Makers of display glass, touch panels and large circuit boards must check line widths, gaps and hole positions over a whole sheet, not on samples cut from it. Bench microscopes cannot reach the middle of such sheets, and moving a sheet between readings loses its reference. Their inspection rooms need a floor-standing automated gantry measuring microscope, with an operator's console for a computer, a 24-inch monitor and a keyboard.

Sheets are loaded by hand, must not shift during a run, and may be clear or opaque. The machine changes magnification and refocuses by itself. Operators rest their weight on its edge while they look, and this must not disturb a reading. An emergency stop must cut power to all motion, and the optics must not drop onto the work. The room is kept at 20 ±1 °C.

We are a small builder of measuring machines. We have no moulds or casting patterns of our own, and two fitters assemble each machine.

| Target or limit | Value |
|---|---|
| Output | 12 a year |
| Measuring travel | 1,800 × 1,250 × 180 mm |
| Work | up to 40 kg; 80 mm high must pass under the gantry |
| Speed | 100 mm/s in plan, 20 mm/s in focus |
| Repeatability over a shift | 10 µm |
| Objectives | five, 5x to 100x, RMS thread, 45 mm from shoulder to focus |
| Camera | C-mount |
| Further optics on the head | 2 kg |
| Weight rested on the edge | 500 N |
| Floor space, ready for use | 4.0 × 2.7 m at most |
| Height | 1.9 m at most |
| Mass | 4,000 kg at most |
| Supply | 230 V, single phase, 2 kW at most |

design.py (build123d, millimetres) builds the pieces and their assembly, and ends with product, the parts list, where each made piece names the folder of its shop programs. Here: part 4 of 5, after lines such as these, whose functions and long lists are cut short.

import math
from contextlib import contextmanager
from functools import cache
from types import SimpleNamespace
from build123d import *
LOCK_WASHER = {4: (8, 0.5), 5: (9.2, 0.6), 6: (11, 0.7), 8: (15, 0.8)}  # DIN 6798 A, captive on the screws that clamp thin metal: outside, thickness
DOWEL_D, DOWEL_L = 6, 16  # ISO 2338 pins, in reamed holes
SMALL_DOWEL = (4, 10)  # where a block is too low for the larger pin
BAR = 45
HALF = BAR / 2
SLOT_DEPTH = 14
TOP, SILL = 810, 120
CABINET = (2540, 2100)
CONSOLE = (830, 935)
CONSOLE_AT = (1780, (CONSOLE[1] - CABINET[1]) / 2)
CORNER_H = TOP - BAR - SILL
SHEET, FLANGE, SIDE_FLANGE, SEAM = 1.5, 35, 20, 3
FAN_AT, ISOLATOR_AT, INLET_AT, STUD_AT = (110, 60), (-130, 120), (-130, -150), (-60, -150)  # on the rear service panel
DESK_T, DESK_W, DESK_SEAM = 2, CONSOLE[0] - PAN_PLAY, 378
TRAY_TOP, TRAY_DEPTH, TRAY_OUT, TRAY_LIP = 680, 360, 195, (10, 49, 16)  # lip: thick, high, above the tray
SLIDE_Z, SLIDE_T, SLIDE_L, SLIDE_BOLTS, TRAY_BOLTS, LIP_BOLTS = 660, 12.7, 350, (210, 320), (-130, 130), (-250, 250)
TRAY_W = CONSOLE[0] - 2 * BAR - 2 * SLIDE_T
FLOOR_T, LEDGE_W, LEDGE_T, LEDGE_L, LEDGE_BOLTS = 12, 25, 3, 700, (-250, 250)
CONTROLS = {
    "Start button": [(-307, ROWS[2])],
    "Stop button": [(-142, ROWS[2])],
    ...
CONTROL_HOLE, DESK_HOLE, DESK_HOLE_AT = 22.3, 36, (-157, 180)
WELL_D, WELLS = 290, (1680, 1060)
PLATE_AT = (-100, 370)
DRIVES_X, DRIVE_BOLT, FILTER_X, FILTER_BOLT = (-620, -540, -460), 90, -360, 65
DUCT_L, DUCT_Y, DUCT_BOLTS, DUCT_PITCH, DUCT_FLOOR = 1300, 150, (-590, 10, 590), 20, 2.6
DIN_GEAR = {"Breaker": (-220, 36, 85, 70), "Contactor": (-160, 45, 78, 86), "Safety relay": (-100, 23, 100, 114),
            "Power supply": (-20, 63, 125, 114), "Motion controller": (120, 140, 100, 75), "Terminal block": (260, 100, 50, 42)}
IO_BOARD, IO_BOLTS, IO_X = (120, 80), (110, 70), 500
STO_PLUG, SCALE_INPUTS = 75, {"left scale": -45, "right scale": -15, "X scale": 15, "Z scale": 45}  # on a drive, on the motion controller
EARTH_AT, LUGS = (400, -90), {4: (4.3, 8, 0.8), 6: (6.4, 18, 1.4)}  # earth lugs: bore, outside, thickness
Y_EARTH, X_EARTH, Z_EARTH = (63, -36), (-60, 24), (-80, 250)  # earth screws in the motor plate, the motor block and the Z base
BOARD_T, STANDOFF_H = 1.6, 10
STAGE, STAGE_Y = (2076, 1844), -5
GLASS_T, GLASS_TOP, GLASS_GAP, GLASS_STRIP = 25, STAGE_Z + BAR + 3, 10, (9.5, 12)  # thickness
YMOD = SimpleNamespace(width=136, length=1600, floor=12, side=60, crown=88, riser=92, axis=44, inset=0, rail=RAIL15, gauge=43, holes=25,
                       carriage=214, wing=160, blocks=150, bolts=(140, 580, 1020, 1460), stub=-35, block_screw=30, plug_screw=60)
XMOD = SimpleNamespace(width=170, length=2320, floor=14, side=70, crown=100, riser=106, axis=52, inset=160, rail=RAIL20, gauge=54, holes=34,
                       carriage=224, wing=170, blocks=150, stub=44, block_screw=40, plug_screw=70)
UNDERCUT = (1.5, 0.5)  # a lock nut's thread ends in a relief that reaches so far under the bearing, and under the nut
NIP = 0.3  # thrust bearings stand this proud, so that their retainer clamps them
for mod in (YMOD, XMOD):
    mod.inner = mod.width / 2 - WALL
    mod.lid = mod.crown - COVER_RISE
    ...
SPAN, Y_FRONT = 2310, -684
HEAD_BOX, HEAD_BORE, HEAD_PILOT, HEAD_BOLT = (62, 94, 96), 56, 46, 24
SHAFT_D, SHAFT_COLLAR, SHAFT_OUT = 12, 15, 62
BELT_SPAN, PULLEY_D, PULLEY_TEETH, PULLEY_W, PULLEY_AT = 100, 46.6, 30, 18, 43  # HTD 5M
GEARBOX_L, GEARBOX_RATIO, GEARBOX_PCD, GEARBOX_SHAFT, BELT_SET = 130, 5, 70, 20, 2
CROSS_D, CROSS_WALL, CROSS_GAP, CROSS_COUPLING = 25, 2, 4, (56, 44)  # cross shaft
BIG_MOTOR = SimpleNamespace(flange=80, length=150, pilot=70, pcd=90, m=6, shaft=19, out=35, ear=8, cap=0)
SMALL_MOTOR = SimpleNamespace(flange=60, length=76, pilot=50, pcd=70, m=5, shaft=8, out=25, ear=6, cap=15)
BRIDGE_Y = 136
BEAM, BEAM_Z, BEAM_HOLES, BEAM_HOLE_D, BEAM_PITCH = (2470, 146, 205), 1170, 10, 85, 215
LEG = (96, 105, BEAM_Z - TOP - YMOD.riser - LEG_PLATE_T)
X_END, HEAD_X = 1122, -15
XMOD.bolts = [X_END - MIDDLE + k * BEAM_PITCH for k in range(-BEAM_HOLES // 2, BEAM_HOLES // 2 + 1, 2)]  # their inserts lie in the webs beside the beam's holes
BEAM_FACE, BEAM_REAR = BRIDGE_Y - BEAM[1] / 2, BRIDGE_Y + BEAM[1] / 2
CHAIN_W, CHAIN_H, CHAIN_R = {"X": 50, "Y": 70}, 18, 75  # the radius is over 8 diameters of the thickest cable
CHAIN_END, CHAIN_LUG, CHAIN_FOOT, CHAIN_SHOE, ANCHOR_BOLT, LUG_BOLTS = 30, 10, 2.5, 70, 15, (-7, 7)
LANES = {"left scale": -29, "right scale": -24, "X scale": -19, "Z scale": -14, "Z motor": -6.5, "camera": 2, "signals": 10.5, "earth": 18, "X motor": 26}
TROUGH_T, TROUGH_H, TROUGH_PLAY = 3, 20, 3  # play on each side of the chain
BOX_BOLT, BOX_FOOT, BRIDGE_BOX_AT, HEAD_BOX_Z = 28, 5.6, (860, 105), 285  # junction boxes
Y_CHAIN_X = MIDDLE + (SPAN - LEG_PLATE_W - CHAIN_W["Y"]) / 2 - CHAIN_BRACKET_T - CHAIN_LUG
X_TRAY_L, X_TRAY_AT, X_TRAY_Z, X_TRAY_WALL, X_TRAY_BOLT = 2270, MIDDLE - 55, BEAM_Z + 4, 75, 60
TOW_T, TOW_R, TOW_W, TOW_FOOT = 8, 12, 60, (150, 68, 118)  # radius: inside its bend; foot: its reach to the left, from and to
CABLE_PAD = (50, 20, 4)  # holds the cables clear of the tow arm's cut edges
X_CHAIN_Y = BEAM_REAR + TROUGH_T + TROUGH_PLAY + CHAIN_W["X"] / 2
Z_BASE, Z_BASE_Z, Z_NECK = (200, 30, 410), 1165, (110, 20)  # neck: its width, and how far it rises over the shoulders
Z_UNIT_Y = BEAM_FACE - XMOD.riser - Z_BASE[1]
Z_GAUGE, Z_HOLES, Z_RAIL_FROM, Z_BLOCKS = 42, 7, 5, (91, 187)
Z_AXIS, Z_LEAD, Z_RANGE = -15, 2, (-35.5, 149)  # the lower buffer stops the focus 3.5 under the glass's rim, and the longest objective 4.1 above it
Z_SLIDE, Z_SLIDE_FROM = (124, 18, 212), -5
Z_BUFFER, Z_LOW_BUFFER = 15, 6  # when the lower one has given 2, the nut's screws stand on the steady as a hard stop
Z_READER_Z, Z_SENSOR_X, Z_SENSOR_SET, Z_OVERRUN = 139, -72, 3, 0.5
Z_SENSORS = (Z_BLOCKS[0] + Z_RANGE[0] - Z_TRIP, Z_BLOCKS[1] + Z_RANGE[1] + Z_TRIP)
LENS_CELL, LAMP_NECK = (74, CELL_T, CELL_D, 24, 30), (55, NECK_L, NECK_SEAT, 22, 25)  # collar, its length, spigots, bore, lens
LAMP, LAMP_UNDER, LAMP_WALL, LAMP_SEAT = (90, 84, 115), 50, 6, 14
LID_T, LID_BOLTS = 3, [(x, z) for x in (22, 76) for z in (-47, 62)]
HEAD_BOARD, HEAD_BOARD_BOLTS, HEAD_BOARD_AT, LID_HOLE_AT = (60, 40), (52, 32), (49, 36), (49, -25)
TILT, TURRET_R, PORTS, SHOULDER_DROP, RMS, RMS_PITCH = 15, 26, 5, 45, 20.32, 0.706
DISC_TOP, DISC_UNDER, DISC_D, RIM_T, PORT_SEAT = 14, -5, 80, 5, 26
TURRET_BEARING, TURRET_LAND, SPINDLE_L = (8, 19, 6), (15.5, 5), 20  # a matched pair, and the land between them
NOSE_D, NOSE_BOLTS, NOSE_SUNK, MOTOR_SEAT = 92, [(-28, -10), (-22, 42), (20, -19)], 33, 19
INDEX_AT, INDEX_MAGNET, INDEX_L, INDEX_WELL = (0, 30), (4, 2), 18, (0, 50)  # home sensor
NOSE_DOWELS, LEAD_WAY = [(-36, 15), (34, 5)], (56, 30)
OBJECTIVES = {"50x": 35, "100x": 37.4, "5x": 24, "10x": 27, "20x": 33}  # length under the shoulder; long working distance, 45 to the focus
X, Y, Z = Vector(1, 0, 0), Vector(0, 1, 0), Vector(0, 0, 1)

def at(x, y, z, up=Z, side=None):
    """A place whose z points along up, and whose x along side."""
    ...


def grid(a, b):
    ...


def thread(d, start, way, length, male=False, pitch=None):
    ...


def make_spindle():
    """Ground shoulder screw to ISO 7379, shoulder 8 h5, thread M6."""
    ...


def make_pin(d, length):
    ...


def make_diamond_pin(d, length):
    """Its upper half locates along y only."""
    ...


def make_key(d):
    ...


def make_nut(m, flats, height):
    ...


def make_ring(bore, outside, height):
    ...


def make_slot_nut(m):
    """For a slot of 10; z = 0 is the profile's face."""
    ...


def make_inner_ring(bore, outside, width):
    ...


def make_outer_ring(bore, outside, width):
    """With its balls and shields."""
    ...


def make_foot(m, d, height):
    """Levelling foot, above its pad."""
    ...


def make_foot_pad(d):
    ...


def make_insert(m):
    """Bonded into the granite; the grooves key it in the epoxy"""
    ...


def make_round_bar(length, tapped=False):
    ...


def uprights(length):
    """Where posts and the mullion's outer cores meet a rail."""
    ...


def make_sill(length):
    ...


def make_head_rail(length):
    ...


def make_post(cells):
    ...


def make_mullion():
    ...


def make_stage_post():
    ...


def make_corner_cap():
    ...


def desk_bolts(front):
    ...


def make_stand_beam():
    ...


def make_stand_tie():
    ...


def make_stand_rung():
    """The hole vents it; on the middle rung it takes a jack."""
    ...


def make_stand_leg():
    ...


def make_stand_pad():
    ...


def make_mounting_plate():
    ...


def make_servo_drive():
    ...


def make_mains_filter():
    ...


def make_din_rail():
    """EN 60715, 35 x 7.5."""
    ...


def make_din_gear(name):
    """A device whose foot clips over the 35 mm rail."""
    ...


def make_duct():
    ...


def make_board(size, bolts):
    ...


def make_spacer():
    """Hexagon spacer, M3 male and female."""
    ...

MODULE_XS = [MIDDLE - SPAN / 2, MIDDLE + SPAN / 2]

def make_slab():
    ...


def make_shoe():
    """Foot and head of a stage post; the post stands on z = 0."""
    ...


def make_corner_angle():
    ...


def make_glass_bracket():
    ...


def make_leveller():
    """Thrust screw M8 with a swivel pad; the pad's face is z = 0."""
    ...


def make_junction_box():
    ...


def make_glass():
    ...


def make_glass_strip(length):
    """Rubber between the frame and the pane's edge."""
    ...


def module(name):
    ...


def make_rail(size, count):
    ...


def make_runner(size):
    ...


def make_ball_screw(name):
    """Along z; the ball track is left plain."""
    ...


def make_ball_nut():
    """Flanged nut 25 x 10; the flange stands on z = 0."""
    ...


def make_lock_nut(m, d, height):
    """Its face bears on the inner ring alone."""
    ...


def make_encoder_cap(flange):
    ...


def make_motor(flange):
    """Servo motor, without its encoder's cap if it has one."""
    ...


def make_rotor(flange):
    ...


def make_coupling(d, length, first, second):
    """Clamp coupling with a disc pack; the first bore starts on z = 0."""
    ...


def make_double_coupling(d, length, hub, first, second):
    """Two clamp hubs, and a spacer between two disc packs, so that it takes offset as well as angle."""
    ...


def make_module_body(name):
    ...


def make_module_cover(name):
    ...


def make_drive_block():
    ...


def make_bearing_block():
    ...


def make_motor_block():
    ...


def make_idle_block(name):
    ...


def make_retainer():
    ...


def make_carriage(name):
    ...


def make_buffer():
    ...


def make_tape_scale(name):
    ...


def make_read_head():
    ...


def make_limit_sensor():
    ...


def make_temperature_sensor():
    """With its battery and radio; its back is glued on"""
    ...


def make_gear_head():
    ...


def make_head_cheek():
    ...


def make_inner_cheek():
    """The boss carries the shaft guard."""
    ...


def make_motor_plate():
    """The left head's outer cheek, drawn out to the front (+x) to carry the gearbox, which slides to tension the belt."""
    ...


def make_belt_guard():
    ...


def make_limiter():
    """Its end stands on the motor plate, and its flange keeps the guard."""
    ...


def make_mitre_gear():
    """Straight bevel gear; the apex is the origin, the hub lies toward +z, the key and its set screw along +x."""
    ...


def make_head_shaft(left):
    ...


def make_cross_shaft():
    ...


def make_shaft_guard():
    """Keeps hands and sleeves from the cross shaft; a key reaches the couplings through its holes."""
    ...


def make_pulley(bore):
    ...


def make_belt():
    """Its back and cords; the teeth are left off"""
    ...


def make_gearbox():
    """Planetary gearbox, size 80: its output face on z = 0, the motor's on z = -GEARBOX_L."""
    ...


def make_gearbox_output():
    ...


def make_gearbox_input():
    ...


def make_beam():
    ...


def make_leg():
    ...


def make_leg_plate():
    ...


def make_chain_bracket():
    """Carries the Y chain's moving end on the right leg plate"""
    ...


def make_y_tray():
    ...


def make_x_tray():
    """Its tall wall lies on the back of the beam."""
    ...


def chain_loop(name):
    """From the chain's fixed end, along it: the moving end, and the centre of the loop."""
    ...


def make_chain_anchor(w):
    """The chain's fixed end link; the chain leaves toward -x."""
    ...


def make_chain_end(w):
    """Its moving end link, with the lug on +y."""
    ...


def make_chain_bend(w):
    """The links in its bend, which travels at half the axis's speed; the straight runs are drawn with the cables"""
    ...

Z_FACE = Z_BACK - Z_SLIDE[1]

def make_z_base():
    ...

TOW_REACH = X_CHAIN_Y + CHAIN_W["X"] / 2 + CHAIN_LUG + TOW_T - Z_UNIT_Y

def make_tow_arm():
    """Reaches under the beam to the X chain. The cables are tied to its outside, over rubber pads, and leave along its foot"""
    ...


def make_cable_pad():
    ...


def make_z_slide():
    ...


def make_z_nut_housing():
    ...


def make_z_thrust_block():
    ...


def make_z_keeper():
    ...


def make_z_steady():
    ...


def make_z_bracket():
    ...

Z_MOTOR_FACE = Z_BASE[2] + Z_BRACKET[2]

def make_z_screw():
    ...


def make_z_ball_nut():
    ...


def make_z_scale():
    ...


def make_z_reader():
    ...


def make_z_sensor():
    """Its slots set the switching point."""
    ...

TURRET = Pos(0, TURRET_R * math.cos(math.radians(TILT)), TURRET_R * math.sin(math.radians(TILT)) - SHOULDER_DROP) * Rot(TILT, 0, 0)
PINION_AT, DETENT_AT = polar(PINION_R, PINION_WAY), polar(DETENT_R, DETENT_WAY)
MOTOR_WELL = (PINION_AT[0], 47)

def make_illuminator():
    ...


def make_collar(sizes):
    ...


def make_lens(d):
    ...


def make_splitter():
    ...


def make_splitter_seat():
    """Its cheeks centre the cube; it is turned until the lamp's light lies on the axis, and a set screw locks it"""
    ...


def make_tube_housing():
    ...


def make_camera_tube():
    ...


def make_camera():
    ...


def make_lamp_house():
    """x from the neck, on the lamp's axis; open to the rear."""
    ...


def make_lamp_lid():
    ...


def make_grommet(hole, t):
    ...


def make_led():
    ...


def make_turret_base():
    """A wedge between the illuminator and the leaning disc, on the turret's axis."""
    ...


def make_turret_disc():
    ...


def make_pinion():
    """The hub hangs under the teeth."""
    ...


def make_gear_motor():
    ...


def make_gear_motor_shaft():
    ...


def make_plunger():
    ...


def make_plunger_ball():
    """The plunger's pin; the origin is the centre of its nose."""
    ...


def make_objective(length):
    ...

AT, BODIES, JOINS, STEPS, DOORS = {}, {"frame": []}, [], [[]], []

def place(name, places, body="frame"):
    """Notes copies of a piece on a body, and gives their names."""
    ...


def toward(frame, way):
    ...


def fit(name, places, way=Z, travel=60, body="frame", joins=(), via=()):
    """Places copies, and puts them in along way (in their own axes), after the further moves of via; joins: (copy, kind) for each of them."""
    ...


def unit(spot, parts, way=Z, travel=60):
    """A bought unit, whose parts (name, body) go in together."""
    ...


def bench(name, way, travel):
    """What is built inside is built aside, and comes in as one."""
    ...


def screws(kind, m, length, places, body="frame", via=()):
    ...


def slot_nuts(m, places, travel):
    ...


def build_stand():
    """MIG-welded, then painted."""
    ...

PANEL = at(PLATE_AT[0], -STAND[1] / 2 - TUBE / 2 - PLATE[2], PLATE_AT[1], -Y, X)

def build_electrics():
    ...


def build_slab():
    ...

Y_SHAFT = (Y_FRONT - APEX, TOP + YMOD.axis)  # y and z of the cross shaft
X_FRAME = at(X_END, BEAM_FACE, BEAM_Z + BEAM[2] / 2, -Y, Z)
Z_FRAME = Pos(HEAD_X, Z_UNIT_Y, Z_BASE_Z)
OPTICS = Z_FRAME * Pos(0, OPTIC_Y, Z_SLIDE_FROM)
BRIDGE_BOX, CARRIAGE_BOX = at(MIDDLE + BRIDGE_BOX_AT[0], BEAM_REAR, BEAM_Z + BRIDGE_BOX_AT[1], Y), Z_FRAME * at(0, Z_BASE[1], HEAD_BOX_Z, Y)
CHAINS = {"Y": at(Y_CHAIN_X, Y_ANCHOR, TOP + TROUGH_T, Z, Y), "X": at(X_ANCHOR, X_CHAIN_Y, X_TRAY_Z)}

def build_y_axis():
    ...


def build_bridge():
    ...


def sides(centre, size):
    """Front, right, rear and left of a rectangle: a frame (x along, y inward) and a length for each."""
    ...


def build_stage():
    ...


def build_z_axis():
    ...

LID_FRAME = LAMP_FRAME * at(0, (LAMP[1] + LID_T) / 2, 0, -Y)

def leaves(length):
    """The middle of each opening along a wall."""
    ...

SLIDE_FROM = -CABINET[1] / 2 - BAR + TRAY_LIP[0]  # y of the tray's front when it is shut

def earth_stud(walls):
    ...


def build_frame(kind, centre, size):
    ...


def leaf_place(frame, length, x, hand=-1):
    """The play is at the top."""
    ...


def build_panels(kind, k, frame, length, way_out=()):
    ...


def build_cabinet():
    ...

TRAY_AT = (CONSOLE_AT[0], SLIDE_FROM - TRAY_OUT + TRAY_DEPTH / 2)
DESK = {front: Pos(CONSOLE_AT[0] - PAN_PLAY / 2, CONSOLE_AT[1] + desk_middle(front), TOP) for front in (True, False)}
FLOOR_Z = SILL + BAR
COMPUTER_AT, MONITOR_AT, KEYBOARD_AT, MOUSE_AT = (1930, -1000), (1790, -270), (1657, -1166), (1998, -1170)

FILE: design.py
def build_console():
    out = [-Z * 250, -Y * 1100]  # through the open front
    with bench("console", X, 100):
        walls = build_frame("Console", CONSOLE_AT, CONSOLE)
        for k in (1, 2, 3):
            build_panels("Console", k, *walls[k], [-Z * 700])
        for k in (1, 3):
            frame, length = walls[k]
            fit("Floor ledge", [frame * at(-LEDGE_L / 2, 0, FLOOR_Z - FLOOR_T, X, -Z)], Y)
            screws("Lock washer", 6, 12, [frame * at(x, LEDGE_T, SILL + HALF, Y) for x in LEDGE_BOLTS], via=[-Z * 100])
        floor, = fit("Console floor", [Pos(*CONSOLE_AT, FLOOR_Z - FLOOR_T)], Z, 700, joins=[(f"Floor ledge-{k}", "rests") for k in (1, 2)])
        for k in (1, 3):
            frame, length = walls[k]
            back = 2 - k  # the way to the rear, along this wall
            track = frame * at(back * (SLIDE_FROM - CONSOLE_AT[1]), BAR, SLIDE_Z, Y, back * X)
            with bench(f"bearer {k}", Z, 200):
                fit("Tray bearer", [frame * at(-length / 2, HALF, SLIDE_Z, X, Y)])
                slot_nuts(4, [track * Pos(x, 0, 0) for x in SLIDE_BOLTS], length)
            screws("Cap", 8, 40, [frame * at(x - length / 2, BAR - SLOT_DEPTH, SLIDE_Z, Y) for x in uprights(length)], via=[Z * 200])
            slide = place("Slide track", [track]) + place("Slide runner", [track * Pos(TRAY_DEPTH / 2 - TRAY_OUT, 0, 0)], "tray")
            STEPS[-1].append({"put": slide, "from": toward(frame, Y), "travel": 40})
            screws("Lock washer", 4, 10, [track * Pos(x, 0, 1.5) for x in SLIDE_BOLTS], via=[Z * 200])
        for front, name in ((True, "Control panel"), (False, "Desk plate")):
            desk = DESK[front] * at(0, 0, 0, -Z, -X)
            fit(name, [desk], -Z)
            fit("Shim", [desk * at(-DESK_W / 2, y, HALF, -X, Z) for y in desk_bolts(front)], X, 30, via=[-X * 100, *out])
            for s in (-1, 1):
                screws("Lock washer", 6, 12, [desk * at(s * (DESK_W / 2 - DESK_T), y, HALF, -s * X) for y in desk_bolts(front)], via=[X * s * 100, *out])
        fit("Desk grommet", [DESK[False] * Pos(*DESK_HOLE_AT, -DESK_T)])
        for name, spots in CONTROLS.items():
            for x, y in spots:
                unit(DESK[True] * Pos(x, y), [(name, "frame")] + [("Emergency stop head", "frame")] * (name == "Emergency stop"))
        fit("Panel nut", [DESK[True] * at(x, y, -DESK_T, -Z) for spots in CONTROLS.values() for x, y in spots], Z, 50, via=out)
        tray = at(*TRAY_AT, TRAY_TOP, -Z, -X)
        fit("Keyboard tray", [tray], -Y, TRAY_DEPTH + 20, "tray")
        screws("Lock washer", 4, 8, [tray * at(s * (TRAY_W / 2 - SHEET), y, TRAY_TOP - SLIDE_Z, -s * X) for s in (-1, 1) for y in TRAY_BOLTS], "tray", out)
        t, h, above = TRAY_LIP
        fit("Tray lip", [Pos(TRAY_AT[0], SLIDE_FROM - TRAY_OUT - t / 2, TRAY_TOP + above - h / 2)], -Y, body="tray")
        screws("Lock washer", 4, 6, [tray * at(x, SHEET - TRAY_DEPTH / 2, TRAY_TOP - SLIDE_Z, Y) for x in LIP_BOLTS], "tray", [-Z * 100])
    fit("Computer", [Pos(*COMPUTER_AT, FLOOR_Z)], -Y, 600, joins=[(floor, "rests")])
    unit(Pos(*MONITOR_AT, TOP), [("Monitor", "frame"), ("Screen", "frame")])
    JOINS.append(["Monitor-1", "Desk plate-1", "rests"])
    for name, (x, y) in (("Keyboard", KEYBOARD_AT), ("Mouse", MOUSE_AT)):
        fit(name, [Pos(x, y, TRAY_TOP)], body="tray", joins=[("Keyboard tray-1", "rests")])


def build():
    for step in (build_stand, build_electrics, build_slab, build_y_axis, build_bridge, build_stage, build_z_axis, build_cabinet, build_console):
        step()


# ---------------------------------------------------------------- what the pieces are
S235, DC01, MILLED, EXTRUDED = "mild steel S235", "steel DC01", "aluminium 6061-T6", "aluminium 6063-T6"
ANODISED, PALE, SLATE = "#b4b0be anodised aluminium", "#d4d4d8 anodised aluminium", "#6b737d anodised aluminium"
BLACK, GREEN, DESK_GREY = "#202326 anodised aluminium", "#a9bbad paint", "#b4b6c4 paint"
SERVO, Z_SERVO = "servo motor 230 V 750 W, 2.4 N m, 3000 rpm, with encoder", "servo motor 230 V 100 W, 0.32 N m, with encoder and 24 V brake"
LATCH = "push-to-open magnetic latch, holds 20 N, trips at 10 N within 3 mm, throws 10 mm"
TRAY_SLIDE = "ball bearing keyboard slide 27 x 350 with hold-in and hold-out detents of 15 N"
TURRET_PAIR = "angular contact ball bearing 719/8, 25 degrees, P4, matched back to back with 30 N of preload"
GEARBOX, TURRET_MOTOR = "planetary gearbox 5:1, size 80, with clamp hub coupling", "gear motor 16 mm, 24 V 2 W, 60 rpm, 0.09 N m, with encoder"
STANDARDS = {"Cap": "ISO4762", "Button": "ISO7380", "Set": "ISO4026"}


def made(material, finish, **more):
    return {"material": material, "finish": finish, **more}


def bought(name, finish, material, grams=None, **more):
    return {"bought": name, "finish": finish, "material": material, **({"grams": grams} if grams else {}), **more}


def granite(name, shape, finish="#2c3236 paint"):
    """Sawn, cored and lapped by a stone supplier; 3.05 g/cm3."""
    return bought(f"granite {name}, grade 00", finish, "granite", round(shape.volume * 3.05e-3, -2))


def runner(name, rail, grams, finish="steel"):
    return bought(name, finish, "steel", grams, threads=[thread(rail.m, (x, y, rail.block[2]), -Z, rail.grip + 1.5) for x, y in grid(*rail.holes)])


def ball_screw(name):
    return bought(f"ball screw 25 x 10 C5, {name}", "steel", "steel", threads=[thread(17, (0, 0, module(name).inset + 1), Z, 15 + NIP - UNDERCUT[1], True, 1)])


def objective(power):
    return bought(f"objective {power}, working distance {45 - OBJECTIVES[power]:g} mm, RMS thread", "chrome", "brass", 90, threads=[thread(RMS, (0, 0, 0), Z, 4.5, True, RMS_PITCH)])


def control(name, finish, grams=30):
    return bought(name, finish, "PA6", grams, threads=[thread(22, (0, 0, 0), -Z, 16, True, 1)])


def lock_washer_screw(m, length):
    return bought(f"button head screw M{m} x {length} with captive serrated lock washer, DIN 6900-4", "zinc steel", "steel",
                  threads=[thread(m, (0, 0, 0), -Z, length - LOCK_WASHER[m][1], True)])


def with_folders(pieces):
    return {name: what if "bought" in what else {"folder": name.lower().replace(" ", "_"), **what} for name, what in pieces.items()}


def hinge(name, on, spot, axis, **more):
    return {"name": name, "type": "hinge", "on": on, "moves": name, "at": list(spot), "axis": list(axis), **more}


def slide(name, on, moves, spot, axis, travel, **more):
    return {"name": name, "type": "slide", "on": on, "moves": moves, "at": list(spot), "axis": list(axis), "range": list(travel), **more}


# ---------------------------------------------------------------- cables
# Rails
#   230 V, 16 A: gland, isolator, terminal block, breaker, filter; from the filter to the 24 V supply and the console, and through the contactor to the drives.
#   24 V, 10 A from the supply: motion controller, safety relay, fan, and the interface board, which fuses the sensors, the brake and the head board.
#   5 V, 2 A from the motion controller: scales, joystick, and the turret's encoder and home sensor.
# Loads and inputs
#   Y and X motors with their encoders: drives 1 and 2, limited to 0.85 and 1.6 A; a hybrid cable each, 4 x 0.75 mm2 and a data pair, 8 mm.
#   Z motor with its encoder: drive 3, limited to 0.35 A upward and 0.1 A downward; a hybrid cable of 4 x 0.75 mm2, a data pair and a brake pair, 9 mm.
#   Z brake, 24 V 0.3 A: relay K1 on the interface board, J3, the brake pins of drive 3's motor plug, and that cable's pair of 0.34 mm2.
#   Scales (Y left, Y right, X, Z): each read head has its own screened cable (5 V, 0 V, and A, B and index as RS-422 pairs), which runs unbroken
#     through the chains to one of the motion controller's four D-sub inputs.
#   X and Z limit sensors, and the head board: J7 of the interface board, through the signal cable (16 x 0.25 mm2, 9 mm) and both junction boxes.
#   LED, turret motor with its encoder, and turret home sensor: the head board. At power-up Z rises, and the turret turns to its magnet (50x in the beam).
#   Y limit sensors and console buttons: the interface board, whose J2 takes all inputs on to the motion controller.
#   Emergency stop: two channels to the safety relay. Its first two contacts feed both safe-torque-off inputs of each drive, by a cable to each; the third
#     feeds the contactor's coil, whose mirror contact it watches; the fourth (SAFE, J4) feeds the brake relay and the head board, and tells the controller.
#   Camera: Ethernet with power, from the computer. Every 230 V terminal is finger-safe.
#   Temperature sensors: by radio to the computer, each from its own battery.
#   Earth: terminal block to the studs of the mounting plate, the service panel, the cabinet and the console; granite insulates, so each axis has a lead.
# Cables in the chains and the head's are rated for flexing at 7.5 diameters, the camera's and the scales' at 10.
# The cables are tied to the chains' combs and the tow arm; ties, clips and plugs are left off
POWER, SIGNAL, EARTH = "black rubber", "dark grey plastic", "green plastic"
UNDER, AISLE = 610, -850  # z between stand and slab; y in front of the stand
RISE_X, LEG_IN, LEG_OUT = MODULE_XS[1] - 30, MODULE_XS[1] - LEG[0] / 2 - 6, MODULE_XS[1] + LEG[0] / 2 + 6  # behind the right leg, and on its two sides


def cable(d, finish, *legs, flex=7.5):
    """Each leg is a body and the corners of the cable's way on it; the corners are rounded, in a loop from carriage to slide by flex diameters."""
    corners = [(body, Vector(p)) for body, *points in legs for p in points]
    spans = [b - a for (_, a), (_, b) in zip(corners, corners[1:])]
    through = [(*corners[0], spans[0])]
    for k, ((body, p), before, after) in enumerate(zip(corners[1:], spans, spans[1:])):
        in_loop = {on for on, _ in corners[k:k + 3]} == {"carriage", "slide"}
        r = min(CHAIN_R if body.endswith("bend") else (flex if in_loop else 4) * d, before.length / (2 if k else 1.1), after.length / (2 if k < len(spans) - 2 else 1.1))
        through += [(body, p - before.normalized() * r, before), (body, p + after.normalized() * r, after)]
    through.append((*corners[-1], spans[-1]))
    kept = [now for now, last in zip(through, [None] + through) if not last or (now[1] - last[1]).length > 0.5]
    return {"d": d, "finish": finish, "through": [[body, [round(v, 1) for v in p], [round(v, 3) for v in way.normalized()]] for body, p, way in kept]}


def on_panel(x, y, z):
    return (PANEL * Pos(x, y, z)).position


def terminal(name, side, shift=0):
    """From the upper (1) or lower (-1) terminals of a device into the duct on that side."""
    x, _, h, _ = {**DIN_GEAR, "Filter": (FILTER_X, 0, 104, 0)}[name]
    return [on_panel(x + shift, side * h / 2, 20), on_panel(x + shift, side * DUCT_Y, 20)]


def board_terminal(side, shift):
    return [on_panel(IO_X + shift, side * IO_BOARD[1] / 2, STANDOFF_H + 6), on_panel(IO_X + shift, side * DUCT_Y, STANDOFF_H + 6)]


def drive_plug(k, y, reach=200):
    return [on_panel(DRIVES_X[k], y, 165), on_panel(DRIVES_X[k], y, reach)]


def to_aisle(start):
    """Goes on from the upper duct to the room under the slab."""
    x, _, z = start[-1]
    return [*start, (x, AISLE, z), (x, AISLE, UNDER)]


def panel_cables():
    wire = lambda d, finish, a, b: cable(d, finish, ("frame", *a, *b[::-1]))
    feed = lambda k, y, reach=200: [*drive_plug(k, y, reach), on_panel(DRIVES_X[k], DUCT_Y, reach), on_panel(DRIVES_X[k], DUCT_Y, 20)]
    stud = on_panel(EARTH_AT[0], EARTH_AT[1] - 4, 2)
    return [
        wire(6, POWER, terminal("Terminal block", 1, -40), terminal("Breaker", 1)),
        wire(6, POWER, terminal("Breaker", -1), terminal("Filter", -1)),
        wire(6, POWER, terminal("Filter", 1, -20), terminal("Contactor", 1, -20)),
        wire(6, POWER, terminal("Filter", 1, 20), terminal("Power supply", 1, -20)),
        *[wire(6, POWER, terminal("Contactor", 1, 20), feed(k, 50)) for k in range(3)],
        wire(4, SIGNAL, terminal("Power supply", -1, -20), terminal("Safety relay", -1)),
        wire(4, SIGNAL, terminal("Power supply", -1), terminal("Motion controller", -1, -60)),
        wire(4, SIGNAL, terminal("Power supply", -1, 20), board_terminal(-1, -40)),
        wire(4, SIGNAL, terminal("Safety relay", -1), terminal("Contactor", -1)),
        *[wire(5, SIGNAL, terminal("Safety relay", 1, 6 * k - 6), feed(k, STO_PLUG, 185)) for k in range(3)],
        wire(4, SIGNAL, terminal("Safety relay", 1), board_terminal(1, -40)),
        wire(6, SIGNAL, terminal("Motion controller", -1, 60), board_terminal(-1, 0)),
        wire(4, SIGNAL, board_terminal(-1, 40), [*drive_plug(2, -60), on_panel(DRIVES_X[2], -DUCT_Y, 200), on_panel(DRIVES_X[2], -DUCT_Y, 16)]),
        wire(5, SIGNAL, terminal("Motion controller", 1, -60), [*drive_plug(2, 10, 220), on_panel(DRIVES_X[2], DUCT_Y, 220), on_panel(DRIVES_X[2], DUCT_Y, 20)]),
        *[wire(5, SIGNAL, drive_plug(k, -8), drive_plug(k + 1, -8)) for k in range(2)],
        wire(3, EARTH, terminal("Terminal block", -1, 40), [stud, on_panel(EARTH_AT[0], -115, 20), on_panel(EARTH_AT[0], -DUCT_Y, 20)]),
    ]


def through_chain(name, across_it, fixed, moving):
    """The legs of a cable from the chain's fixed end to its moving end."""
    (end, loop), low, high = chain_loop(name), CHAIN_H / 2, CHAIN_H / 2 + 2 * CHAIN_R
    on = lambda x, z: (CHAINS[name] * Pos(x, across_it, z)).position
    return [(fixed, on(-15, low)), (f"{name} chain bend", on(loop - CHAIN_R, low), on(loop - CHAIN_R, high)), (moving, on(end - 15, high))]


def chain_sides(name, fixed, moving):
    """The straight runs of a chain's two side bands."""
    (end, loop), low, high, way = chain_loop(name), CHAIN_H / 2, CHAIN_H / 2 + 2 * CHAIN_R, toward(CHAINS[name], X)
    on = lambda body, x, y, z: [body, list((CHAINS[name] * Pos(x, y, z)).position), way]
    return [{"d": 3, "finish": "black plastic", "through": [on(f"{name} chain bend", loop + straight, y, z), on(body, x - 15, y, z)]}
            for y in (1.5 - CHAIN_W[name] / 2, CHAIN_W[name] / 2 - 1.5)
            for body, x, z, straight in ((fixed, 0, low, CHAIN_SHOE), (moving, end, high, 5))]


def to_bridge(start, name, z=None):
    """Under the slab, up through the rear right opening and through the Y chain to the back of the right leg; and up there to z."""
    lane, low = LANES[name], TOP + TROUGH_T + CHAIN_H / 2
    x, y, high = Y_CHAIN_X - lane, X_CHAIN_Y + lane, low + 2 * CHAIN_R
    well_x, well_y = WELLS[0] / 2 - lane, WELLS[1] / 2 - 60
    return [("frame", *start, (well_x, start[-1][1], UNDER), (well_x, well_y, UNDER), (well_x, well_y, low), (x, well_y - 130, low)),
            *through_chain("Y", lane, "frame", "bridge"), ("bridge", (x, y, high), (RISE_X, y, high), *[(RISE_X, y, z)] * bool(z))]


def edge(name, z):
    """Where a cable rises beside the Z base's left edge."""
    return Vector(HEAD_X - Z_BASE[0] / 2 - 25 - LANES[name], Z_UNIT_Y + 18, z)


def to_carriage(name):
    """Through the X chain, down the tow arm, and along its underside to the Z base's left edge."""
    lane, high, under = LANES[name], X_TRAY_Z + CHAIN_H / 2 + 2 * CHAIN_R, Z_BASE_Z - TOW_T - CABLE_PAD[2] - 4.5
    turn, x, back, foot = HEAD_X + 75 - lane, HEAD_X - lane, Z_UNIT_Y + TOW_REACH + 17, Z_UNIT_Y + sum(TOW_FOOT[1:]) / 2 + lane
    return [*through_chain("X", lane, "bridge", "carriage"),
            ("carriage", (turn, X_CHAIN_Y + lane, high), (turn, back, high), (x, back, under + 80), (x, back, under), (x, foot, under),
             (edge(name, 0).X, foot, under), edge(name, under))]


def to_head(start, name):
    return [*to_bridge(start, name, X_TRAY_Z + CHAIN_H / 2), *to_carriage(name)]


def z_unit(x, y, z):
    return (Z_FRAME * Pos(x, y, z)).position


def scale_cables():
    """From the motion controller to each read head."""
    x, _, _, depth = DIN_GEAR["Motion controller"]
    ports = {name: [on_panel(x + shift, 0, depth + 6), on_panel(x + shift, 0, depth + 60 + shift / 3)] for name, shift in SCALE_INPUTS.items()}
    start = {name: [*way, (way[1].X, way[1].Y, UNDER)] for name, way in ports.items()}

    def into(mod, frame, position):
        """Through the slot under a module's cover."""
        y, x = position - mod.carriage / 2 - 7.5, mod.inner - 7.5
        return [(frame * Pos(a, y, z)).position for a, z in ((mod.width / 2 + 32, mod.side + 11), (x, mod.side + 11), (x, mod.reader_z + 9))]

    def down_to(x, y):
        return [(x + 75, y, 960), (x + 100, 30, 960), *into(YMOD, Pos(x, Y_FRONT, TOP), BRIDGE_Y - Y_FRONT)]

    left, right = MODULE_XS
    inside, face, y = left + LEG[0] / 2 + 6, BEAM_FACE - 3, X_CHAIN_Y + LANES["left scale"]
    along_beam = [(LEG_IN, y, BEAM_Z - 20), (LEG_IN, face, BEAM_Z - 20), (LEG_IN, face, BEAM_Z + 6), (inside, face, BEAM_Z + 6), (inside, face, BEAM_Z - 20),
                  (inside, 200, BEAM_Z - 20), (left + 20, 200, BEAM_Z - 20), (left + 20, 200, 960)]
    over_x, over_z = Z_BASE_Z + 228, Z_BASE_Z + 236  # behind the Z base, above the X carriage
    reader_x = Z_SLIDE[0] / 2 + 5
    return [
        cable(4, SIGNAL, *to_bridge(start["left scale"], "left scale", BEAM_Z - 20), ("bridge", *along_beam, *down_to(left, 200))),
        cable(4, SIGNAL, *to_bridge(start["right scale"], "right scale"), ("bridge", *down_to(right, X_CHAIN_Y + LANES["right scale"]))),
        cable(4, SIGNAL, *to_head(start["X scale"], "X scale"),
              ("carriage", edge("X scale", over_x), edge("X scale", over_x) + Y * 37, z_unit(80, 55, over_x - Z_BASE_Z), *into(XMOD, X_FRAME, X_END - HEAD_X))),
        cable(4, SIGNAL, *to_head(start["Z scale"], "Z scale"),
              ("carriage", edge("Z scale", over_z), edge("Z scale", over_z) + Y * 26, z_unit(114, 44, over_z - Z_BASE_Z), z_unit(114, 18, over_z - Z_BASE_Z),
               z_unit(114, 18, 100), z_unit(114, 18, -24)),
              ("slide", z_unit(140, -62, -24), z_unit(140, -62, 85), z_unit(reader_x, -62, 85), z_unit(reader_x, -62, Z_READER_Z - 20),
               z_unit(reader_x, Z_FACE + 1, Z_READER_Z - 20)), flex=10),
    ]


def axis_cables():
    motor = lambda k: [*drive_plug(k, -45, 240), (DRIVES_X[k] + PLATE_AT[0], -993, UNDER)]
    box, head_box = lambda x, y, z: (BRIDGE_BOX * Pos(x, y, z)).position, lambda x, y, z: (CARRIAGE_BOX * Pos(x, y, z)).position
    optic, turret = lambda x, y, z: (OPTICS * Pos(x, y, z)).position, lambda x, y, z: (OPTICS * TURRET * Pos(x, y, z)).position
    lid, x_module = lambda x, y, z: (LID_FRAME * Pos(x, y, z)).position, lambda x, y, z: (X_FRAME * Pos(x, y, z)).position
    y_plug = Vector(MODULE_XS[0] - HEAD_BOX[0] / 2 + GEARBOX_L + BIG_MOTOR.length, Y_SHAFT[0] - BELT_SPAN + 49, Y_SHAFT[1])
    x_plug, z_plug = x_module(0, -0.6 * BIG_MOTOR.length, XMOD.axis - 46), z_unit(0, Z_AXIS + 37, Z_MOTOR_FACE + 0.6 * SMALL_MOTOR.length)
    pc = (COMPUTER_AT[0], COMPUTER_AT[1] + 440, FLOOR_Z + 300)
    from_pc = [pc, (pc[0], -202, pc[2]), (1540, -202, pc[2]), (1540, -202, 90), (1150, -202, 90), (1150, -202, UNDER)]
    lead_y, lead_z = LEAD_WAY
    beside_tube = lambda z: edge("camera", z) + Vector(60, -155)  # where the camera's loop rises again
    runs = [
        cable(8, POWER, ("frame", *motor(0), (-880, -900, UNDER), (-880, -600, UNDER), (-880, -600, TOP + 5), (-880, y_plug.Y, TOP + 5), y_plug + X * 40, y_plug)),
        cable(8, POWER, *to_bridge(motor(1), "X motor", BEAM_Z - 16),
              ("bridge", (LEG_OUT, X_CHAIN_Y + LANES["X motor"], BEAM_Z - 16), (LEG_OUT, x_plug.Y - 10, BEAM_Z - 16), (1150, x_plug.Y, x_plug.Z), x_plug)),
        cable(9, POWER, *to_head(motor(2), "Z motor"),
              ("carriage", edge("Z motor", 1400), z_unit(-120, 38, 270), z_unit(-20, 38, 380), z_unit(0, 37, Z_MOTOR_FACE), z_plug - Z * 20, z_plug)),
        cable(9, SIGNAL, *to_bridge(to_aisle(board_terminal(1, 40)), "signals", box(0, 0, 0).Z), ("bridge", box(90, 0, 16), box(22, 0, 16))),
        cable(9, SIGNAL, ("bridge", box(-22, 0, 16), box(-80, 0, 16), (box(-180, 0, 0).X, X_CHAIN_Y + LANES["signals"], X_TRAY_Z + CHAIN_H / 2)),
              *to_carriage("signals"), ("carriage", edge("signals", head_box(0, 0, 0).Z), head_box(-100, 0, 14), head_box(-22, 0, 14))),
        cable(6, SIGNAL, *to_head(from_pc, "camera"), ("carriage", edge("camera", 1400), edge("camera", 1400) - Y * 50, edge("camera", 1230) - Y * 50),
              ("slide", beside_tube(1230), beside_tube(1432), optic(-40, 50, 272), optic(0, 50, 272), optic(0, 22, 272)), flex=10),
        cable(5, SIGNAL, ("carriage", head_box(22, 0, 14), head_box(108, 0, 14), z_unit(108, 18, 240), z_unit(108, 18, 100), z_unit(108, 18, -30)),
              ("slide", z_unit(155, -42, -30), z_unit(210, -50, 10), lid(LID_HOLE_AT[0] + 2, LID_HOLE_AT[1], -35), lid(LID_HOLE_AT[0] + 2, LID_HOLE_AT[1], 25),
               lid(LID_HOLE_AT[0], 20, 25))),
        cable(4, SIGNAL, ("slide", turret(*PINION_AT, MOTOR_SEAT + 44), optic(MOTOR_WELL[0], 50, 38), optic(46, lead_y, lead_z + 2), optic(200, lead_y, lead_z + 2),
                          lid(LID_HOLE_AT[0] - 3, LID_HOLE_AT[1], -20), lid(LID_HOLE_AT[0] - 3, LID_HOLE_AT[1], 20), lid(LID_HOLE_AT[0] - 18, 20, 20))),
        cable(2.5, SIGNAL, ("slide", turret(*INDEX_AT, DISC_TOP + 1 + INDEX_L), turret(*INDEX_AT, 42), optic(INDEX_WELL[0], lead_y, lead_z - 2),
                            optic(200, lead_y, lead_z - 2), lid(LID_HOLE_AT[0] - 1, LID_HOLE_AT[1] - 3.5, -20), lid(LID_HOLE_AT[0] - 1, LID_HOLE_AT[1] - 3.5, 32),
                            lid(HEAD_BOARD_AT[0] - 15, HEAD_BOARD_AT[1] + 13, 32), lid(HEAD_BOARD_AT[0] - 15, HEAD_BOARD_AT[1] + 13, 18))),
        *[cable(1.5, colour, ("slide", lid(HEAD_BOARD_AT[0] + 18 + s, 21, 18), lid(HEAD_BOARD_AT[0] + 18 + s, 21, 28),
                              lid(72, 6 * s, 42), lid(LAMP[0] - LAMP_WALL - 1.6, 6 * s, 42)))
          for s, colour in ((-1, "red plastic"), (1, "black plastic"))],
        *[cable(4, SIGNAL, ("carriage", z_unit(Z_SENSOR_X - 18, -12, z), z_unit(-112, -12, z), z_unit(-112, 8, z + way),
                            z_unit(-112, 8, 320 - way), z_unit(-112, 44, 320), z_unit(x, 44, 320),
                            z_unit(x, 44, HEAD_BOX_Z + 14))) for z, way, x in zip(Z_SENSORS, (20, -12), (-14, 14))],
    ]
    for y, way in zip(XMOD.sensors, (-1, 1)):  # X limits: down the beam's face at the module's ends, under the module, and round the right leg's inner side
        end, z = X_END - XMOD.length / 2 - way * (XMOD.length / 2 + 7), x_module(XMOD.width / 2 + 4, 0, 0).Z
        start, inside, face, up = x_module(XMOD.width / 2 + 4, y + way * 17, XMOD.side - 12), LEG_IN - 8 - 3 * way, BEAM_FACE - 3, box(0, 24 + 3 * way, 0).Z
        runs.append(cable(4, SIGNAL, ("bridge", start, (start.X - way * 20, start.Y, z), (start.X - way * 40, face, z + 3), (end, face, z + 3),
                                      (end, face, BEAM_Z + 12), (inside, face, BEAM_Z + 12), (inside, face, BEAM_Z - 10), (inside, BEAM_REAR + 6, BEAM_Z - 10),
                                      (inside, BEAM_REAR + 6, up), box(-8 * way, 24 + 3 * way, 14), box(-8 * way, 14, 14))))
    for x, y in [(x - YMOD.width / 2 - 8, Y_FRONT + y) for x in MODULE_XS for y in YMOD.sensors]:  # Y limits, through the gap behind the slab
        z, down = TOP + YMOD.side - 12, max(x, -1240) if x < 0 else x
        runs.append(cable(4, SIGNAL, ("frame", (x, y + 17, z), (x, y + 40, z), (x, y + 70, z - 22 + 10 * (y > 0)),
                                      (x, 990, z - 22 + 10 * (y > 0)), (down, 1010, TOP + 5), (down, 1010, UNDER),
                                      (down, AISLE, UNDER), *to_aisle(board_terminal(1, 0 if x < 0 else 20))[::-1])))
    return runs + chain_sides("Y", "frame", "bridge") + chain_sides("X", "bridge", "carriage")


def earth_leads():
    y_stud = (AT["Motor plate"][0] * Pos(Y_EARTH[0] - 4, Y_EARTH[1], -1.5)).position
    x_stud = lambda s: (X_FRAME * Pos(X_EARTH[0], -1.5, X_EARTH[1] + 4 * s)).position
    z_stud, y, z = z_unit(Z_EARTH[0] - 4, Z_BASE[1] + 1.5, Z_EARTH[1]), X_CHAIN_Y + LANES["earth"], BEAM_Z - 5
    round_the_leg = lambda p, x: [(x, y, z), (x, BEAM_FACE - 10, z), (1140, p.Y, 1180), (1140, p.Y, p.Z), p]
    source, side = to_aisle(terminal("Terminal block", 1)), edge("earth", z_stud.Z)
    return [
        cable(3, EARTH, ("frame", *source, (-855, AISLE, UNDER), (-855, -600, UNDER), (-855, -600, TOP + 3), (-855, -780, TOP + 3),
                         (MODULE_XS[0] - 5, -780, TOP + 3), y_stud)),
        cable(3, EARTH, *to_bridge(source, "earth", z), ("bridge", *round_the_leg(x_stud(-1), LEG_OUT + 7))),
        cable(3, EARTH, ("bridge", *round_the_leg(x_stud(1), LEG_OUT + 11)[::-1], (LEG_IN, y, z), (LEG_IN, y, X_TRAY_Z + CHAIN_H / 2)), *to_carriage("earth"),
              ("carriage", side, (side.X, z_stud.Y + 6, z_stud.Z), z_stud)),
    ]

def outside_cables():
    frame, length = sides((0, 0), CABINET)[2]
    rear = lambda spot, z, dy=0: (leaf_place(frame, length, leaves(length)[2]) * Pos(spot[0], spot[1] + dy, z)).position
    forward = lambda p, to: [p, (p.X, p.Y, UNDER), (p.X, AISLE, UNDER), *to_aisle(to)[::-1]]
    desk = lambda spot, z: (DESK[True] * Pos(*spot, z)).position
    to_console = lambda start, k: [*to_aisle(start), (1150, AISLE, UNDER), (1150, -215 + 8 * k, UNDER), (1150, -215 + 8 * k, 90), (1520, -215 + 8 * k, 90)]
    depth = {"Start button": 42, "Stop button": 42, "Push button": 42, "Pilot lamp": 36, "Knob": 40}
    loom = sorted((desk(spot, -deep) for name, deep in depth.items() for spot in CONTROLS[name]), key=lambda p: (round(p.Y), p.X))
    pc = lambda x, z: Vector(COMPUTER_AT[0] + x, COMPUTER_AT[1] + 440, FLOOR_Z + z)
    hole = (DESK[False] * Pos(*DESK_HOLE_AT)).position
    up_to = lambda k, p, z: [(1520, -215 + 8 * k, z), (p.X, p.Y, z), p]
    studs = [(earth_stud(sides(centre, size)) * Pos(6, 0, 2)).position for centre, size in (((0, 0), CABINET), (CONSOLE_AT, CONSOLE))]
    usb = desk(CONTROLS["USB socket"][0], -24)
    return [
        cable(10, POWER, ("frame", rear(INLET_AT, -60), rear(INLET_AT, 130), rear(ISOLATOR_AT, 130, -15), rear(ISOLATOR_AT, SHEET + 60, -15))),
        cable(9, POWER, ("frame", rear(ISOLATOR_AT, SHEET + 60, 15), *forward(rear(ISOLATOR_AT, 130, 15), terminal("Terminal block", 1, -20)))),
        cable(4, SIGNAL, ("frame", rear(FAN_AT, SHEET + 25), *forward(rear(FAN_AT, 130), terminal("Power supply", 1, 20)))),
        cable(3, EARTH, ("frame", rear(STUD_AT, SHEET + 1.5, 4), rear(STUD_AT, 20, 20), *forward(rear(STUD_AT, 130, 20), terminal("Terminal block", 1, 40)))),
        cable(3, EARTH, ("frame", studs[0], studs[0] - X * 30 - Y * 10, *forward(studs[0] - X * 100 - Y * 100, terminal("Terminal block", 1, 40)))),
        cable(3, EARTH, ("frame", *to_console(terminal("Terminal block", 1, 20), 4), (1700, -180, 90), studs[1] - X * 30 - Y * 20 - Z * 10, studs[1])),
        cable(5, SIGNAL, ("frame", *to_console(terminal("Safety relay", 1), 0), *up_to(0, desk(CONTROLS["Emergency stop"][0], -48), 735))),
        cable(5, SIGNAL, ("frame", *to_console(terminal("Motion controller", 1, 20), 1), *up_to(1, desk(CONTROLS["Joystick"][0], -50), 735))),
        cable(6, SIGNAL, ("frame", *to_console(board_terminal(1, -20), 2), *up_to(2, loom[0], 735))),
        *[cable(4, SIGNAL, ("frame", a, (a.X, a.Y, 748), (b.X, b.Y, 748), b)) for a, b in zip(loom, loom[1:])],
        cable(5, SIGNAL, ("frame", *to_console(terminal("Motion controller", 1, 60), 3), (1520, -191, pc(0, 260).Z), pc(0, 260) + Y * 369, pc(0, 260))),
        cable(7, POWER, ("frame", *to_aisle(terminal("Filter", 1)), (1120, AISLE, UNDER), (1120, -190, UNDER), (1120, -190, 90), (1538, -190, 90),
                         (1538, -190, pc(0, 380).Z), pc(40, 380) + Y * 370, pc(40, 380))),
        *[cable(6, POWER, ("frame", pc(x, 340), pc(x, 340) + Y * 120, (hole.X + dx, hole.Y, 600), (hole.X + dx, hole.Y, TOP + 50),
                           (MONITOR_AT[0] - 70 + dx, MONITOR_AT[1] + 20, TOP + 230),
                           (MONITOR_AT[0] - 70 + dx, MONITOR_AT[1] - 34, TOP + 230))) for x, dx in ((-40, -6), (40, 6))],
        cable(4, SIGNAL, ("frame", usb, (usb.X, usb.Y, 735), (usb.X, -480, 735), pc(60, 220) + Y * 80, pc(60, 220))),
    ]


def cables():
    return panel_cables() + axis_cables() + scale_cables() + earth_leads() + outside_cables()


if __name__ == "__main__":
    build()
    assembly = Compound(children=[
        *[p * make_stand_leg() for p in AT["Stand leg"]],  # Stand leg
        *[p * make_stand_pad() for p in AT["Stand pad"]],  # Stand pad
        *[p * make_stand_tie() for p in AT["Stand tie"]],  # Stand tie
        *[p * make_stand_rung() for p in AT["Stand rung"]],  # Stand rung
        *[p * make_stand_beam() for p in AT["Stand beam"]],  # Stand beam
        *[p * make_nut(24, 36, 21.5) for p in AT["Nut M24"]],  # Nut M24
        *[p * make_foot(24, 120, 150) for p in AT["Machine foot"]],  # Machine foot
        *[p * make_foot_pad(120) for p in AT["Machine foot pad"]],  # Machine foot pad
        *[p * make_mounting_plate() for p in AT["Mounting plate"]],  # Mounting plate
        *[p * make_din_rail() for p in AT["DIN rail"]],  # DIN rail
        *[p * make_din_gear("Breaker") for p in AT["Breaker"]],  # Breaker
        *[p * make_din_gear("Contactor") for p in AT["Contactor"]],  # Contactor
        *[p * make_din_gear("Safety relay") for p in AT["Safety relay"]],  # Safety relay
        *[p * make_din_gear("Power supply") for p in AT["Power supply"]],  # Power supply
        *[p * make_din_gear("Motion controller") for p in AT["Motion controller"]],  # Motion controller
        *[p * make_din_gear("Terminal block") for p in AT["Terminal block"]],  # Terminal block
        *[p * make_servo_drive() for p in AT["Servo drive"]],  # Servo drive
        *[p * make_mains_filter() for p in AT["Mains filter"]],  # Mains filter
        *[p * make_duct() for p in AT["Wiring duct"]],  # Wiring duct
        *[p * make_spacer() for p in AT["Spacer"]],  # Spacer
        *[p * make_board(IO_BOARD, IO_BOLTS) for p in AT["Interface board"]],  # Interface board
        *[p * make_ring(*LUGS[4]) for p in AT["Earth lug M4"]],  # Earth lug M4
        *[p * make_slab() for p in AT["Granite slab"]],  # Granite slab
        *[p * make_insert(8) for p in AT["Insert M8"]],  # Insert M8
        *[p * make_module_body("Y") for p in AT["Y module body"]],  # Y module body
        *[p * make_pin(DOWEL_D, DOWEL_L) for p in AT["Dowel pin"]],  # Dowel pin
        *[p * make_pin(*SMALL_DOWEL) for p in AT["Small dowel pin"]],  # Small dowel pin
        *[p * make_diamond_pin(DOWEL_D, DOWEL_L) for p in AT["Diamond pin"]],  # Diamond pin
        *[p * make_diamond_pin(*SMALL_DOWEL) for p in AT["Small diamond pin"]],  # Small diamond pin
        *[p * make_rail(15, YMOD.holes) for p in AT["Y rail"]],  # Y rail
        *[p * make_runner(15) for p in AT["Y runner"]],  # Y runner
        *[p * make_tape_scale("Y") for p in AT["Y tape scale"]],  # Y tape scale
        *[p * make_ball_screw("Y") for p in AT["Y ball screw"]],  # Y ball screw
        *[p * make_ball_nut() for p in AT["Y ball nut"]],  # Y ball nut
        *[p * make_carriage("Y") for p in AT["Y carriage"]],  # Y carriage
        *[p * make_read_head() for p in AT["Read head"]],  # Read head
        *[p * make_retainer() for p in AT["Bearing retainer"]],  # Bearing retainer
        *[p * make_outer_ring(17, 40, 12) for p in AT["Bearing 7203 outer"]],  # Bearing 7203 outer
        *[p * make_inner_ring(17, 40, 12) for p in AT["Bearing 7203 inner"]],  # Bearing 7203 inner
        *[p * make_drive_block() for p in AT["Drive block"]],  # Drive block
        *[p * make_lock_nut(17, 28, 13) for p in AT["Lock nut"]],  # Lock nut
        *[p * make_outer_ring(17, 40, 12) for p in AT["Bearing 6203 outer"]],  # Bearing 6203 outer
        *[p * make_inner_ring(17, 40, 12) for p in AT["Bearing 6203 inner"]],  # Bearing 6203 inner
        *[p * make_idle_block("Y") for p in AT["Y idle block"]],  # Y idle block
        *[p * make_buffer() for p in AT["Buffer"]],  # Buffer
        *[p * make_mitre_gear() for p in AT["Mitre gear"]],  # Mitre gear
        *[p * make_key(SHAFT_D) for p in AT["Key 4x4"]],  # Key 4x4
        *[p * make_key(GEARBOX_SHAFT) for p in AT["Key 6x6"]],  # Key 6x6
        *[p * make_gear_head() for p in AT["Gear head"]],  # Gear head
        *[p * make_inner_cheek() for p in AT["Inner cheek"]],  # Inner cheek
        *[p * make_outer_ring(12, 28, 8) for p in AT["Bearing 6001 outer"]],  # Bearing 6001 outer
        *[p * make_inner_ring(12, 28, 8) for p in AT["Bearing 6001 inner"]],  # Bearing 6001 inner
        *[p * make_head_shaft(True) for p in AT["Left head shaft"]],  # Left head shaft
        *[p * make_motor_plate() for p in AT["Motor plate"]],  # Motor plate
        *[p * make_gearbox() for p in AT["Gearbox"]],  # Gearbox
        *[p * make_gearbox_output() for p in AT["Gearbox output"]],  # Gearbox output
        *[p * make_gearbox_input() for p in AT["Gearbox input"]],  # Gearbox input
        *[p * make_motor(80) for p in AT["Servo motor"]],  # Servo motor
        *[p * make_rotor(80) for p in AT["Servo rotor"]],  # Servo rotor
        *[p * make_pulley(SHAFT_D) for p in AT["Shaft pulley"]],  # Shaft pulley
        *[p * make_pulley(GEARBOX_SHAFT) for p in AT["Gearbox pulley"]],  # Gearbox pulley
        *[p * make_belt() for p in AT["Belt"]],  # Belt
        *[p * make_belt_guard() for p in AT["Belt guard"]],  # Belt guard
        *[p * make_limiter() for p in AT["Guard sleeve"]],  # Guard sleeve
        *[p * make_limit_sensor() for p in AT["Limit sensor"]],  # Limit sensor
        *[p * make_temperature_sensor() for p in AT["Temperature sensor"]],  # Temperature sensor
        *[p * make_module_cover("Y") for p in AT["Y module cover"]],  # Y module cover
        *[p * make_coupling(*CROSS_COUPLING, SHAFT_D, CROSS_D) for p in AT["Y coupling"]],  # Y coupling
        *[p * make_cross_shaft() for p in AT["Cross shaft"]],  # Cross shaft
        *[p * make_shaft_guard() for p in AT["Shaft guard"]],  # Shaft guard
        *[p * make_head_cheek() for p in AT["Head cheek"]],  # Head cheek
        *[p * make_head_shaft(False) for p in AT["Right head shaft"]],  # Right head shaft
        *[p * make_y_tray() for p in AT["Y chain tray"]],  # Y chain tray
        *[p * make_chain_anchor(CHAIN_W["X"]) for p in AT["Chain anchor"]],  # Chain anchor
        *[p * make_chain_anchor(CHAIN_W["Y"]) for p in AT["Wide chain anchor"]],  # Wide chain anchor
        *[p * make_chain_bend(CHAIN_W["X"]) for p in AT["Chain bend"]],  # Chain bend
        *[p * make_chain_bend(CHAIN_W["Y"]) for p in AT["Wide chain bend"]],  # Wide chain bend
        *[p * make_chain_end(CHAIN_W["X"]) for p in AT["Chain end"]],  # Chain end
        *[p * make_chain_end(CHAIN_W["Y"]) for p in AT["Wide chain end"]],  # Wide chain end
        *[p * make_beam() for p in AT["Granite beam"]],  # Granite beam
        *[p * make_insert(12) for p in AT["Insert M12"]],  # Insert M12
        *[p * make_insert(4) for p in AT["Insert M4"]],  # Insert M4
        *[p * make_leg() for p in AT["Granite leg"]],  # Granite leg
        *[p * make_leg_plate() for p in AT["Leg plate"]],  # Leg plate
        *[p * make_chain_bracket() for p in AT["Chain bracket"]],  # Chain bracket
        *[p * make_module_body("X") for p in AT["X module body"]],  # X module body
        *[p * make_rail(20, XMOD.holes) for p in AT["X rail"]],  # X rail
        *[p * make_runner(20) for p in AT["X runner"]],  # X runner
        *[p * make_tape_scale("X") for p in AT["X tape scale"]],  # X tape scale
        *[p * make_ball_screw("X") for p in AT["X ball screw"]],  # X ball screw
        *[p * make_ball_nut() for p in AT["X ball nut"]],  # X ball nut
        *[p * make_carriage("X") for p in AT["X carriage"]],  # X carriage
        *[p * make_bearing_block() for p in AT["Bearing block"]],  # Bearing block
        *[p * make_idle_block("X") for p in AT["X idle block"]],  # X idle block
        *[p * make_double_coupling(44, 48, 17, BIG_MOTOR.shaft, SHAFT_D) for p in AT["X coupling"]],  # X coupling
        *[p * make_motor_block() for p in AT["Motor block"]],  # Motor block
        *[p * make_module_cover("X") for p in AT["X module cover"]],  # X module cover
        *[p * make_x_tray() for p in AT["X chain tray"]],  # X chain tray
        *[p * make_junction_box() for p in AT["Junction box"]],  # Junction box
        *[p * make_round_bar(STAGE[0]) for p in AT["Stage front bar"]],  # Stage front bar
        *[p * make_slot_nut(6) for p in AT["Slot nut M6"]],  # Slot nut M6
        *[p * make_slot_nut(8) for p in AT["Slot nut M8"]],  # Slot nut M8
        *[p * make_stage_post() for p in AT["Stage post"]],  # Stage post
        *[p * make_shoe() for p in AT["Post head"]],  # Post head
        *[p * make_shoe() for p in AT["Post foot"]],  # Post foot
        *[p * make_corner_cap() for p in AT["Corner cap"]],  # Corner cap
        *[p * make_glass_bracket() for p in AT["Glass bracket"]],  # Glass bracket
        *[p * make_nut(8, 13, 6.8) for p in AT["Nut M8"]],  # Nut M8
        *[p * make_leveller() for p in AT["Levelling screw"]],  # Levelling screw
        *[p * make_round_bar(STAGE[1]) for p in AT["Stage side bar"]],  # Stage side bar
        *[p * make_corner_angle() for p in AT["Corner angle"]],  # Corner angle
        *[p * make_glass() for p in AT["Stage glass"]],  # Stage glass
        *[p * make_glass_strip(STAGE[0]) for p in AT["Front glass strip"]],  # Front glass strip
        *[p * make_glass_strip(STAGE[1] - 2 * GLASS_GAP) for p in AT["Side glass strip"]],  # Side glass strip
        *[p * make_z_base() for p in AT["Z base"]],  # Z base
        *[p * make_rail(15, Z_HOLES) for p in AT["Z rail"]],  # Z rail
        *[p * make_tow_arm() for p in AT["Tow arm"]],  # Tow arm
        *[p * make_cable_pad() for p in AT["Cable pad"]],  # Cable pad
        *[p * make_runner(15) for p in AT["Z runner"]],  # Z runner
        *[p * make_z_screw() for p in AT["Z ball screw"]],  # Z ball screw
        *[p * make_z_ball_nut() for p in AT["Z ball nut"]],  # Z ball nut
        *[p * make_z_nut_housing() for p in AT["Z nut housing"]],  # Z nut housing
        *[p * make_ring(13, 20, Z_BUFFER) for p in AT["Z buffer"]],  # Z buffer
        *[p * make_ring(13, 20, Z_LOW_BUFFER) for p in AT["Z low buffer"]],  # Z low buffer
        *[p * make_z_thrust_block() for p in AT["Z thrust block"]],  # Z thrust block
        *[p * make_outer_ring(8, 22, 7) for p in AT["Bearing 708 outer"]],  # Bearing 708 outer
        *[p * make_inner_ring(8, 22, 7) for p in AT["Bearing 708 inner"]],  # Bearing 708 inner
        *[p * make_lock_nut(8, 16, 8) for p in AT["Z lock nut"]],  # Z lock nut
        *[p * make_z_keeper() for p in AT["Z bearing keeper"]],  # Z bearing keeper
        *[p * make_outer_ring(6, 13, 5) for p in AT["Bearing 686 outer"]],  # Bearing 686 outer
        *[p * make_inner_ring(6, 13, 5) for p in AT["Bearing 686 inner"]],  # Bearing 686 inner
        *[p * make_z_steady() for p in AT["Z steady"]],  # Z steady
        *[p * make_double_coupling(20, 30, 11, 6, SMALL_MOTOR.shaft) for p in AT["Z coupling"]],  # Z coupling
        *[p * make_z_bracket() for p in AT["Z motor bracket"]],  # Z motor bracket
        *[p * make_motor(60) for p in AT["Z motor"]],  # Z motor
        *[p * make_encoder_cap(60) for p in AT["Z encoder cap"]],  # Z encoder cap
        *[p * make_rotor(60) for p in AT["Z rotor"]],  # Z rotor
        *[p * make_z_sensor() for p in AT["Z limit sensor"]],  # Z limit sensor
        *[p * make_z_scale() for p in AT["Z scale"]],  # Z scale
        *[p * make_illuminator() for p in AT["Illuminator"]],  # Illuminator
        *[p * make_splitter() for p in AT["Beam splitter"]],  # Beam splitter
        *[p * make_splitter_seat() for p in AT["Splitter seat"]],  # Splitter seat
        *[p * make_turret_base() for p in AT["Turret base"]],  # Turret base
        *[p * make_gear_motor() for p in AT["Turret motor"]],  # Turret motor
        *[p * make_gear_motor_shaft() for p in AT["Turret motor shaft"]],  # Turret motor shaft
        *[p * make_pinion() for p in AT["Turret pinion"]],  # Turret pinion
        *[p * make_plunger() for p in AT["Ball plunger"]],  # Ball plunger
        *[p * make_plunger_ball() for p in AT["Plunger ball"]],  # Plunger ball
        *[p * make_turret_disc() for p in AT["Turret disc"]],  # Turret disc
        *[p * make_outer_ring(*TURRET_BEARING) for p in AT["Bearing 7198 outer"]],  # Bearing 7198 outer
        *[p * make_inner_ring(*TURRET_BEARING) for p in AT["Bearing 7198 inner"]],  # Bearing 7198 inner
        *[p * make_ring(8.05, 11, TURRET_LAND[1]) for p in AT["Turret sleeve"]],  # Turret sleeve
        *[p * make_spindle() for p in AT["Turret spindle"]],  # Turret spindle
        *[p * make_pin(5, INDEX_L) for p in AT["Turret sensor"]],  # Turret sensor
        *[p * make_pin(*INDEX_MAGNET) for p in AT["Turret magnet"]],  # Turret magnet
        *[p * make_nut(5, 8, 4.7) for p in AT["Nut M5"]],  # Nut M5
        *[p * make_objective(OBJECTIVES["50x"]) for p in AT["Objective 50x"]],  # Objective 50x
        *[p * make_objective(OBJECTIVES["100x"]) for p in AT["Objective 100x"]],  # Objective 100x
        *[p * make_objective(OBJECTIVES["5x"]) for p in AT["Objective 5x"]],  # Objective 5x
        *[p * make_objective(OBJECTIVES["10x"]) for p in AT["Objective 10x"]],  # Objective 10x
        *[p * make_objective(OBJECTIVES["20x"]) for p in AT["Objective 20x"]],  # Objective 20x
        *[p * make_collar(LAMP_NECK) for p in AT["Lamp neck"]],  # Lamp neck
        *[p * make_lens(25) for p in AT["Collector lens"]],  # Collector lens
        *[p * make_lamp_house() for p in AT["Lamp house"]],  # Lamp house
        *[p * make_led() for p in AT["LED"]],  # LED
        *[p * make_lamp_lid() for p in AT["Lamp lid"]],  # Lamp lid
        *[p * make_grommet(16, LID_T) for p in AT["Lamp grommet"]],  # Lamp grommet
        *[p * make_board(HEAD_BOARD, HEAD_BOARD_BOLTS) for p in AT["Head board"]],  # Head board
        *[p * make_z_slide() for p in AT["Z slide"]],  # Z slide
        *[p * make_z_reader() for p in AT["Z read head"]],  # Z read head
        *[p * make_collar(LENS_CELL) for p in AT["Lens cell"]],  # Lens cell
        *[p * make_lens(30) for p in AT["Tube lens"]],  # Tube lens
        *[p * make_tube_housing() for p in AT["Tube housing"]],  # Tube housing
        *[p * make_camera_tube() for p in AT["Camera tube"]],  # Camera tube
        *[p * make_camera() for p in AT["Camera"]],  # Camera
        *[p * make_sill(CABINET[0]) for p in AT["Cabinet front sill"]],  # Cabinet front sill
        *[p * make_post(2) for p in AT["Cabinet post"]],  # Cabinet post
        *[p * make_mullion() for p in AT["Mullion"]],  # Mullion
        *[p * make_head_rail(CABINET[0]) for p in AT["Cabinet front rail"]],  # Cabinet front rail
        *[p * make_round_bar(CABINET[0]) for p in AT["Cabinet front round"]],  # Cabinet front round
        *[p * make_round_bar(CORNER_H, True) for p in AT["Corner post"]],  # Corner post
        *[p * make_sill(CABINET[1]) for p in AT["Cabinet side sill"]],  # Cabinet side sill
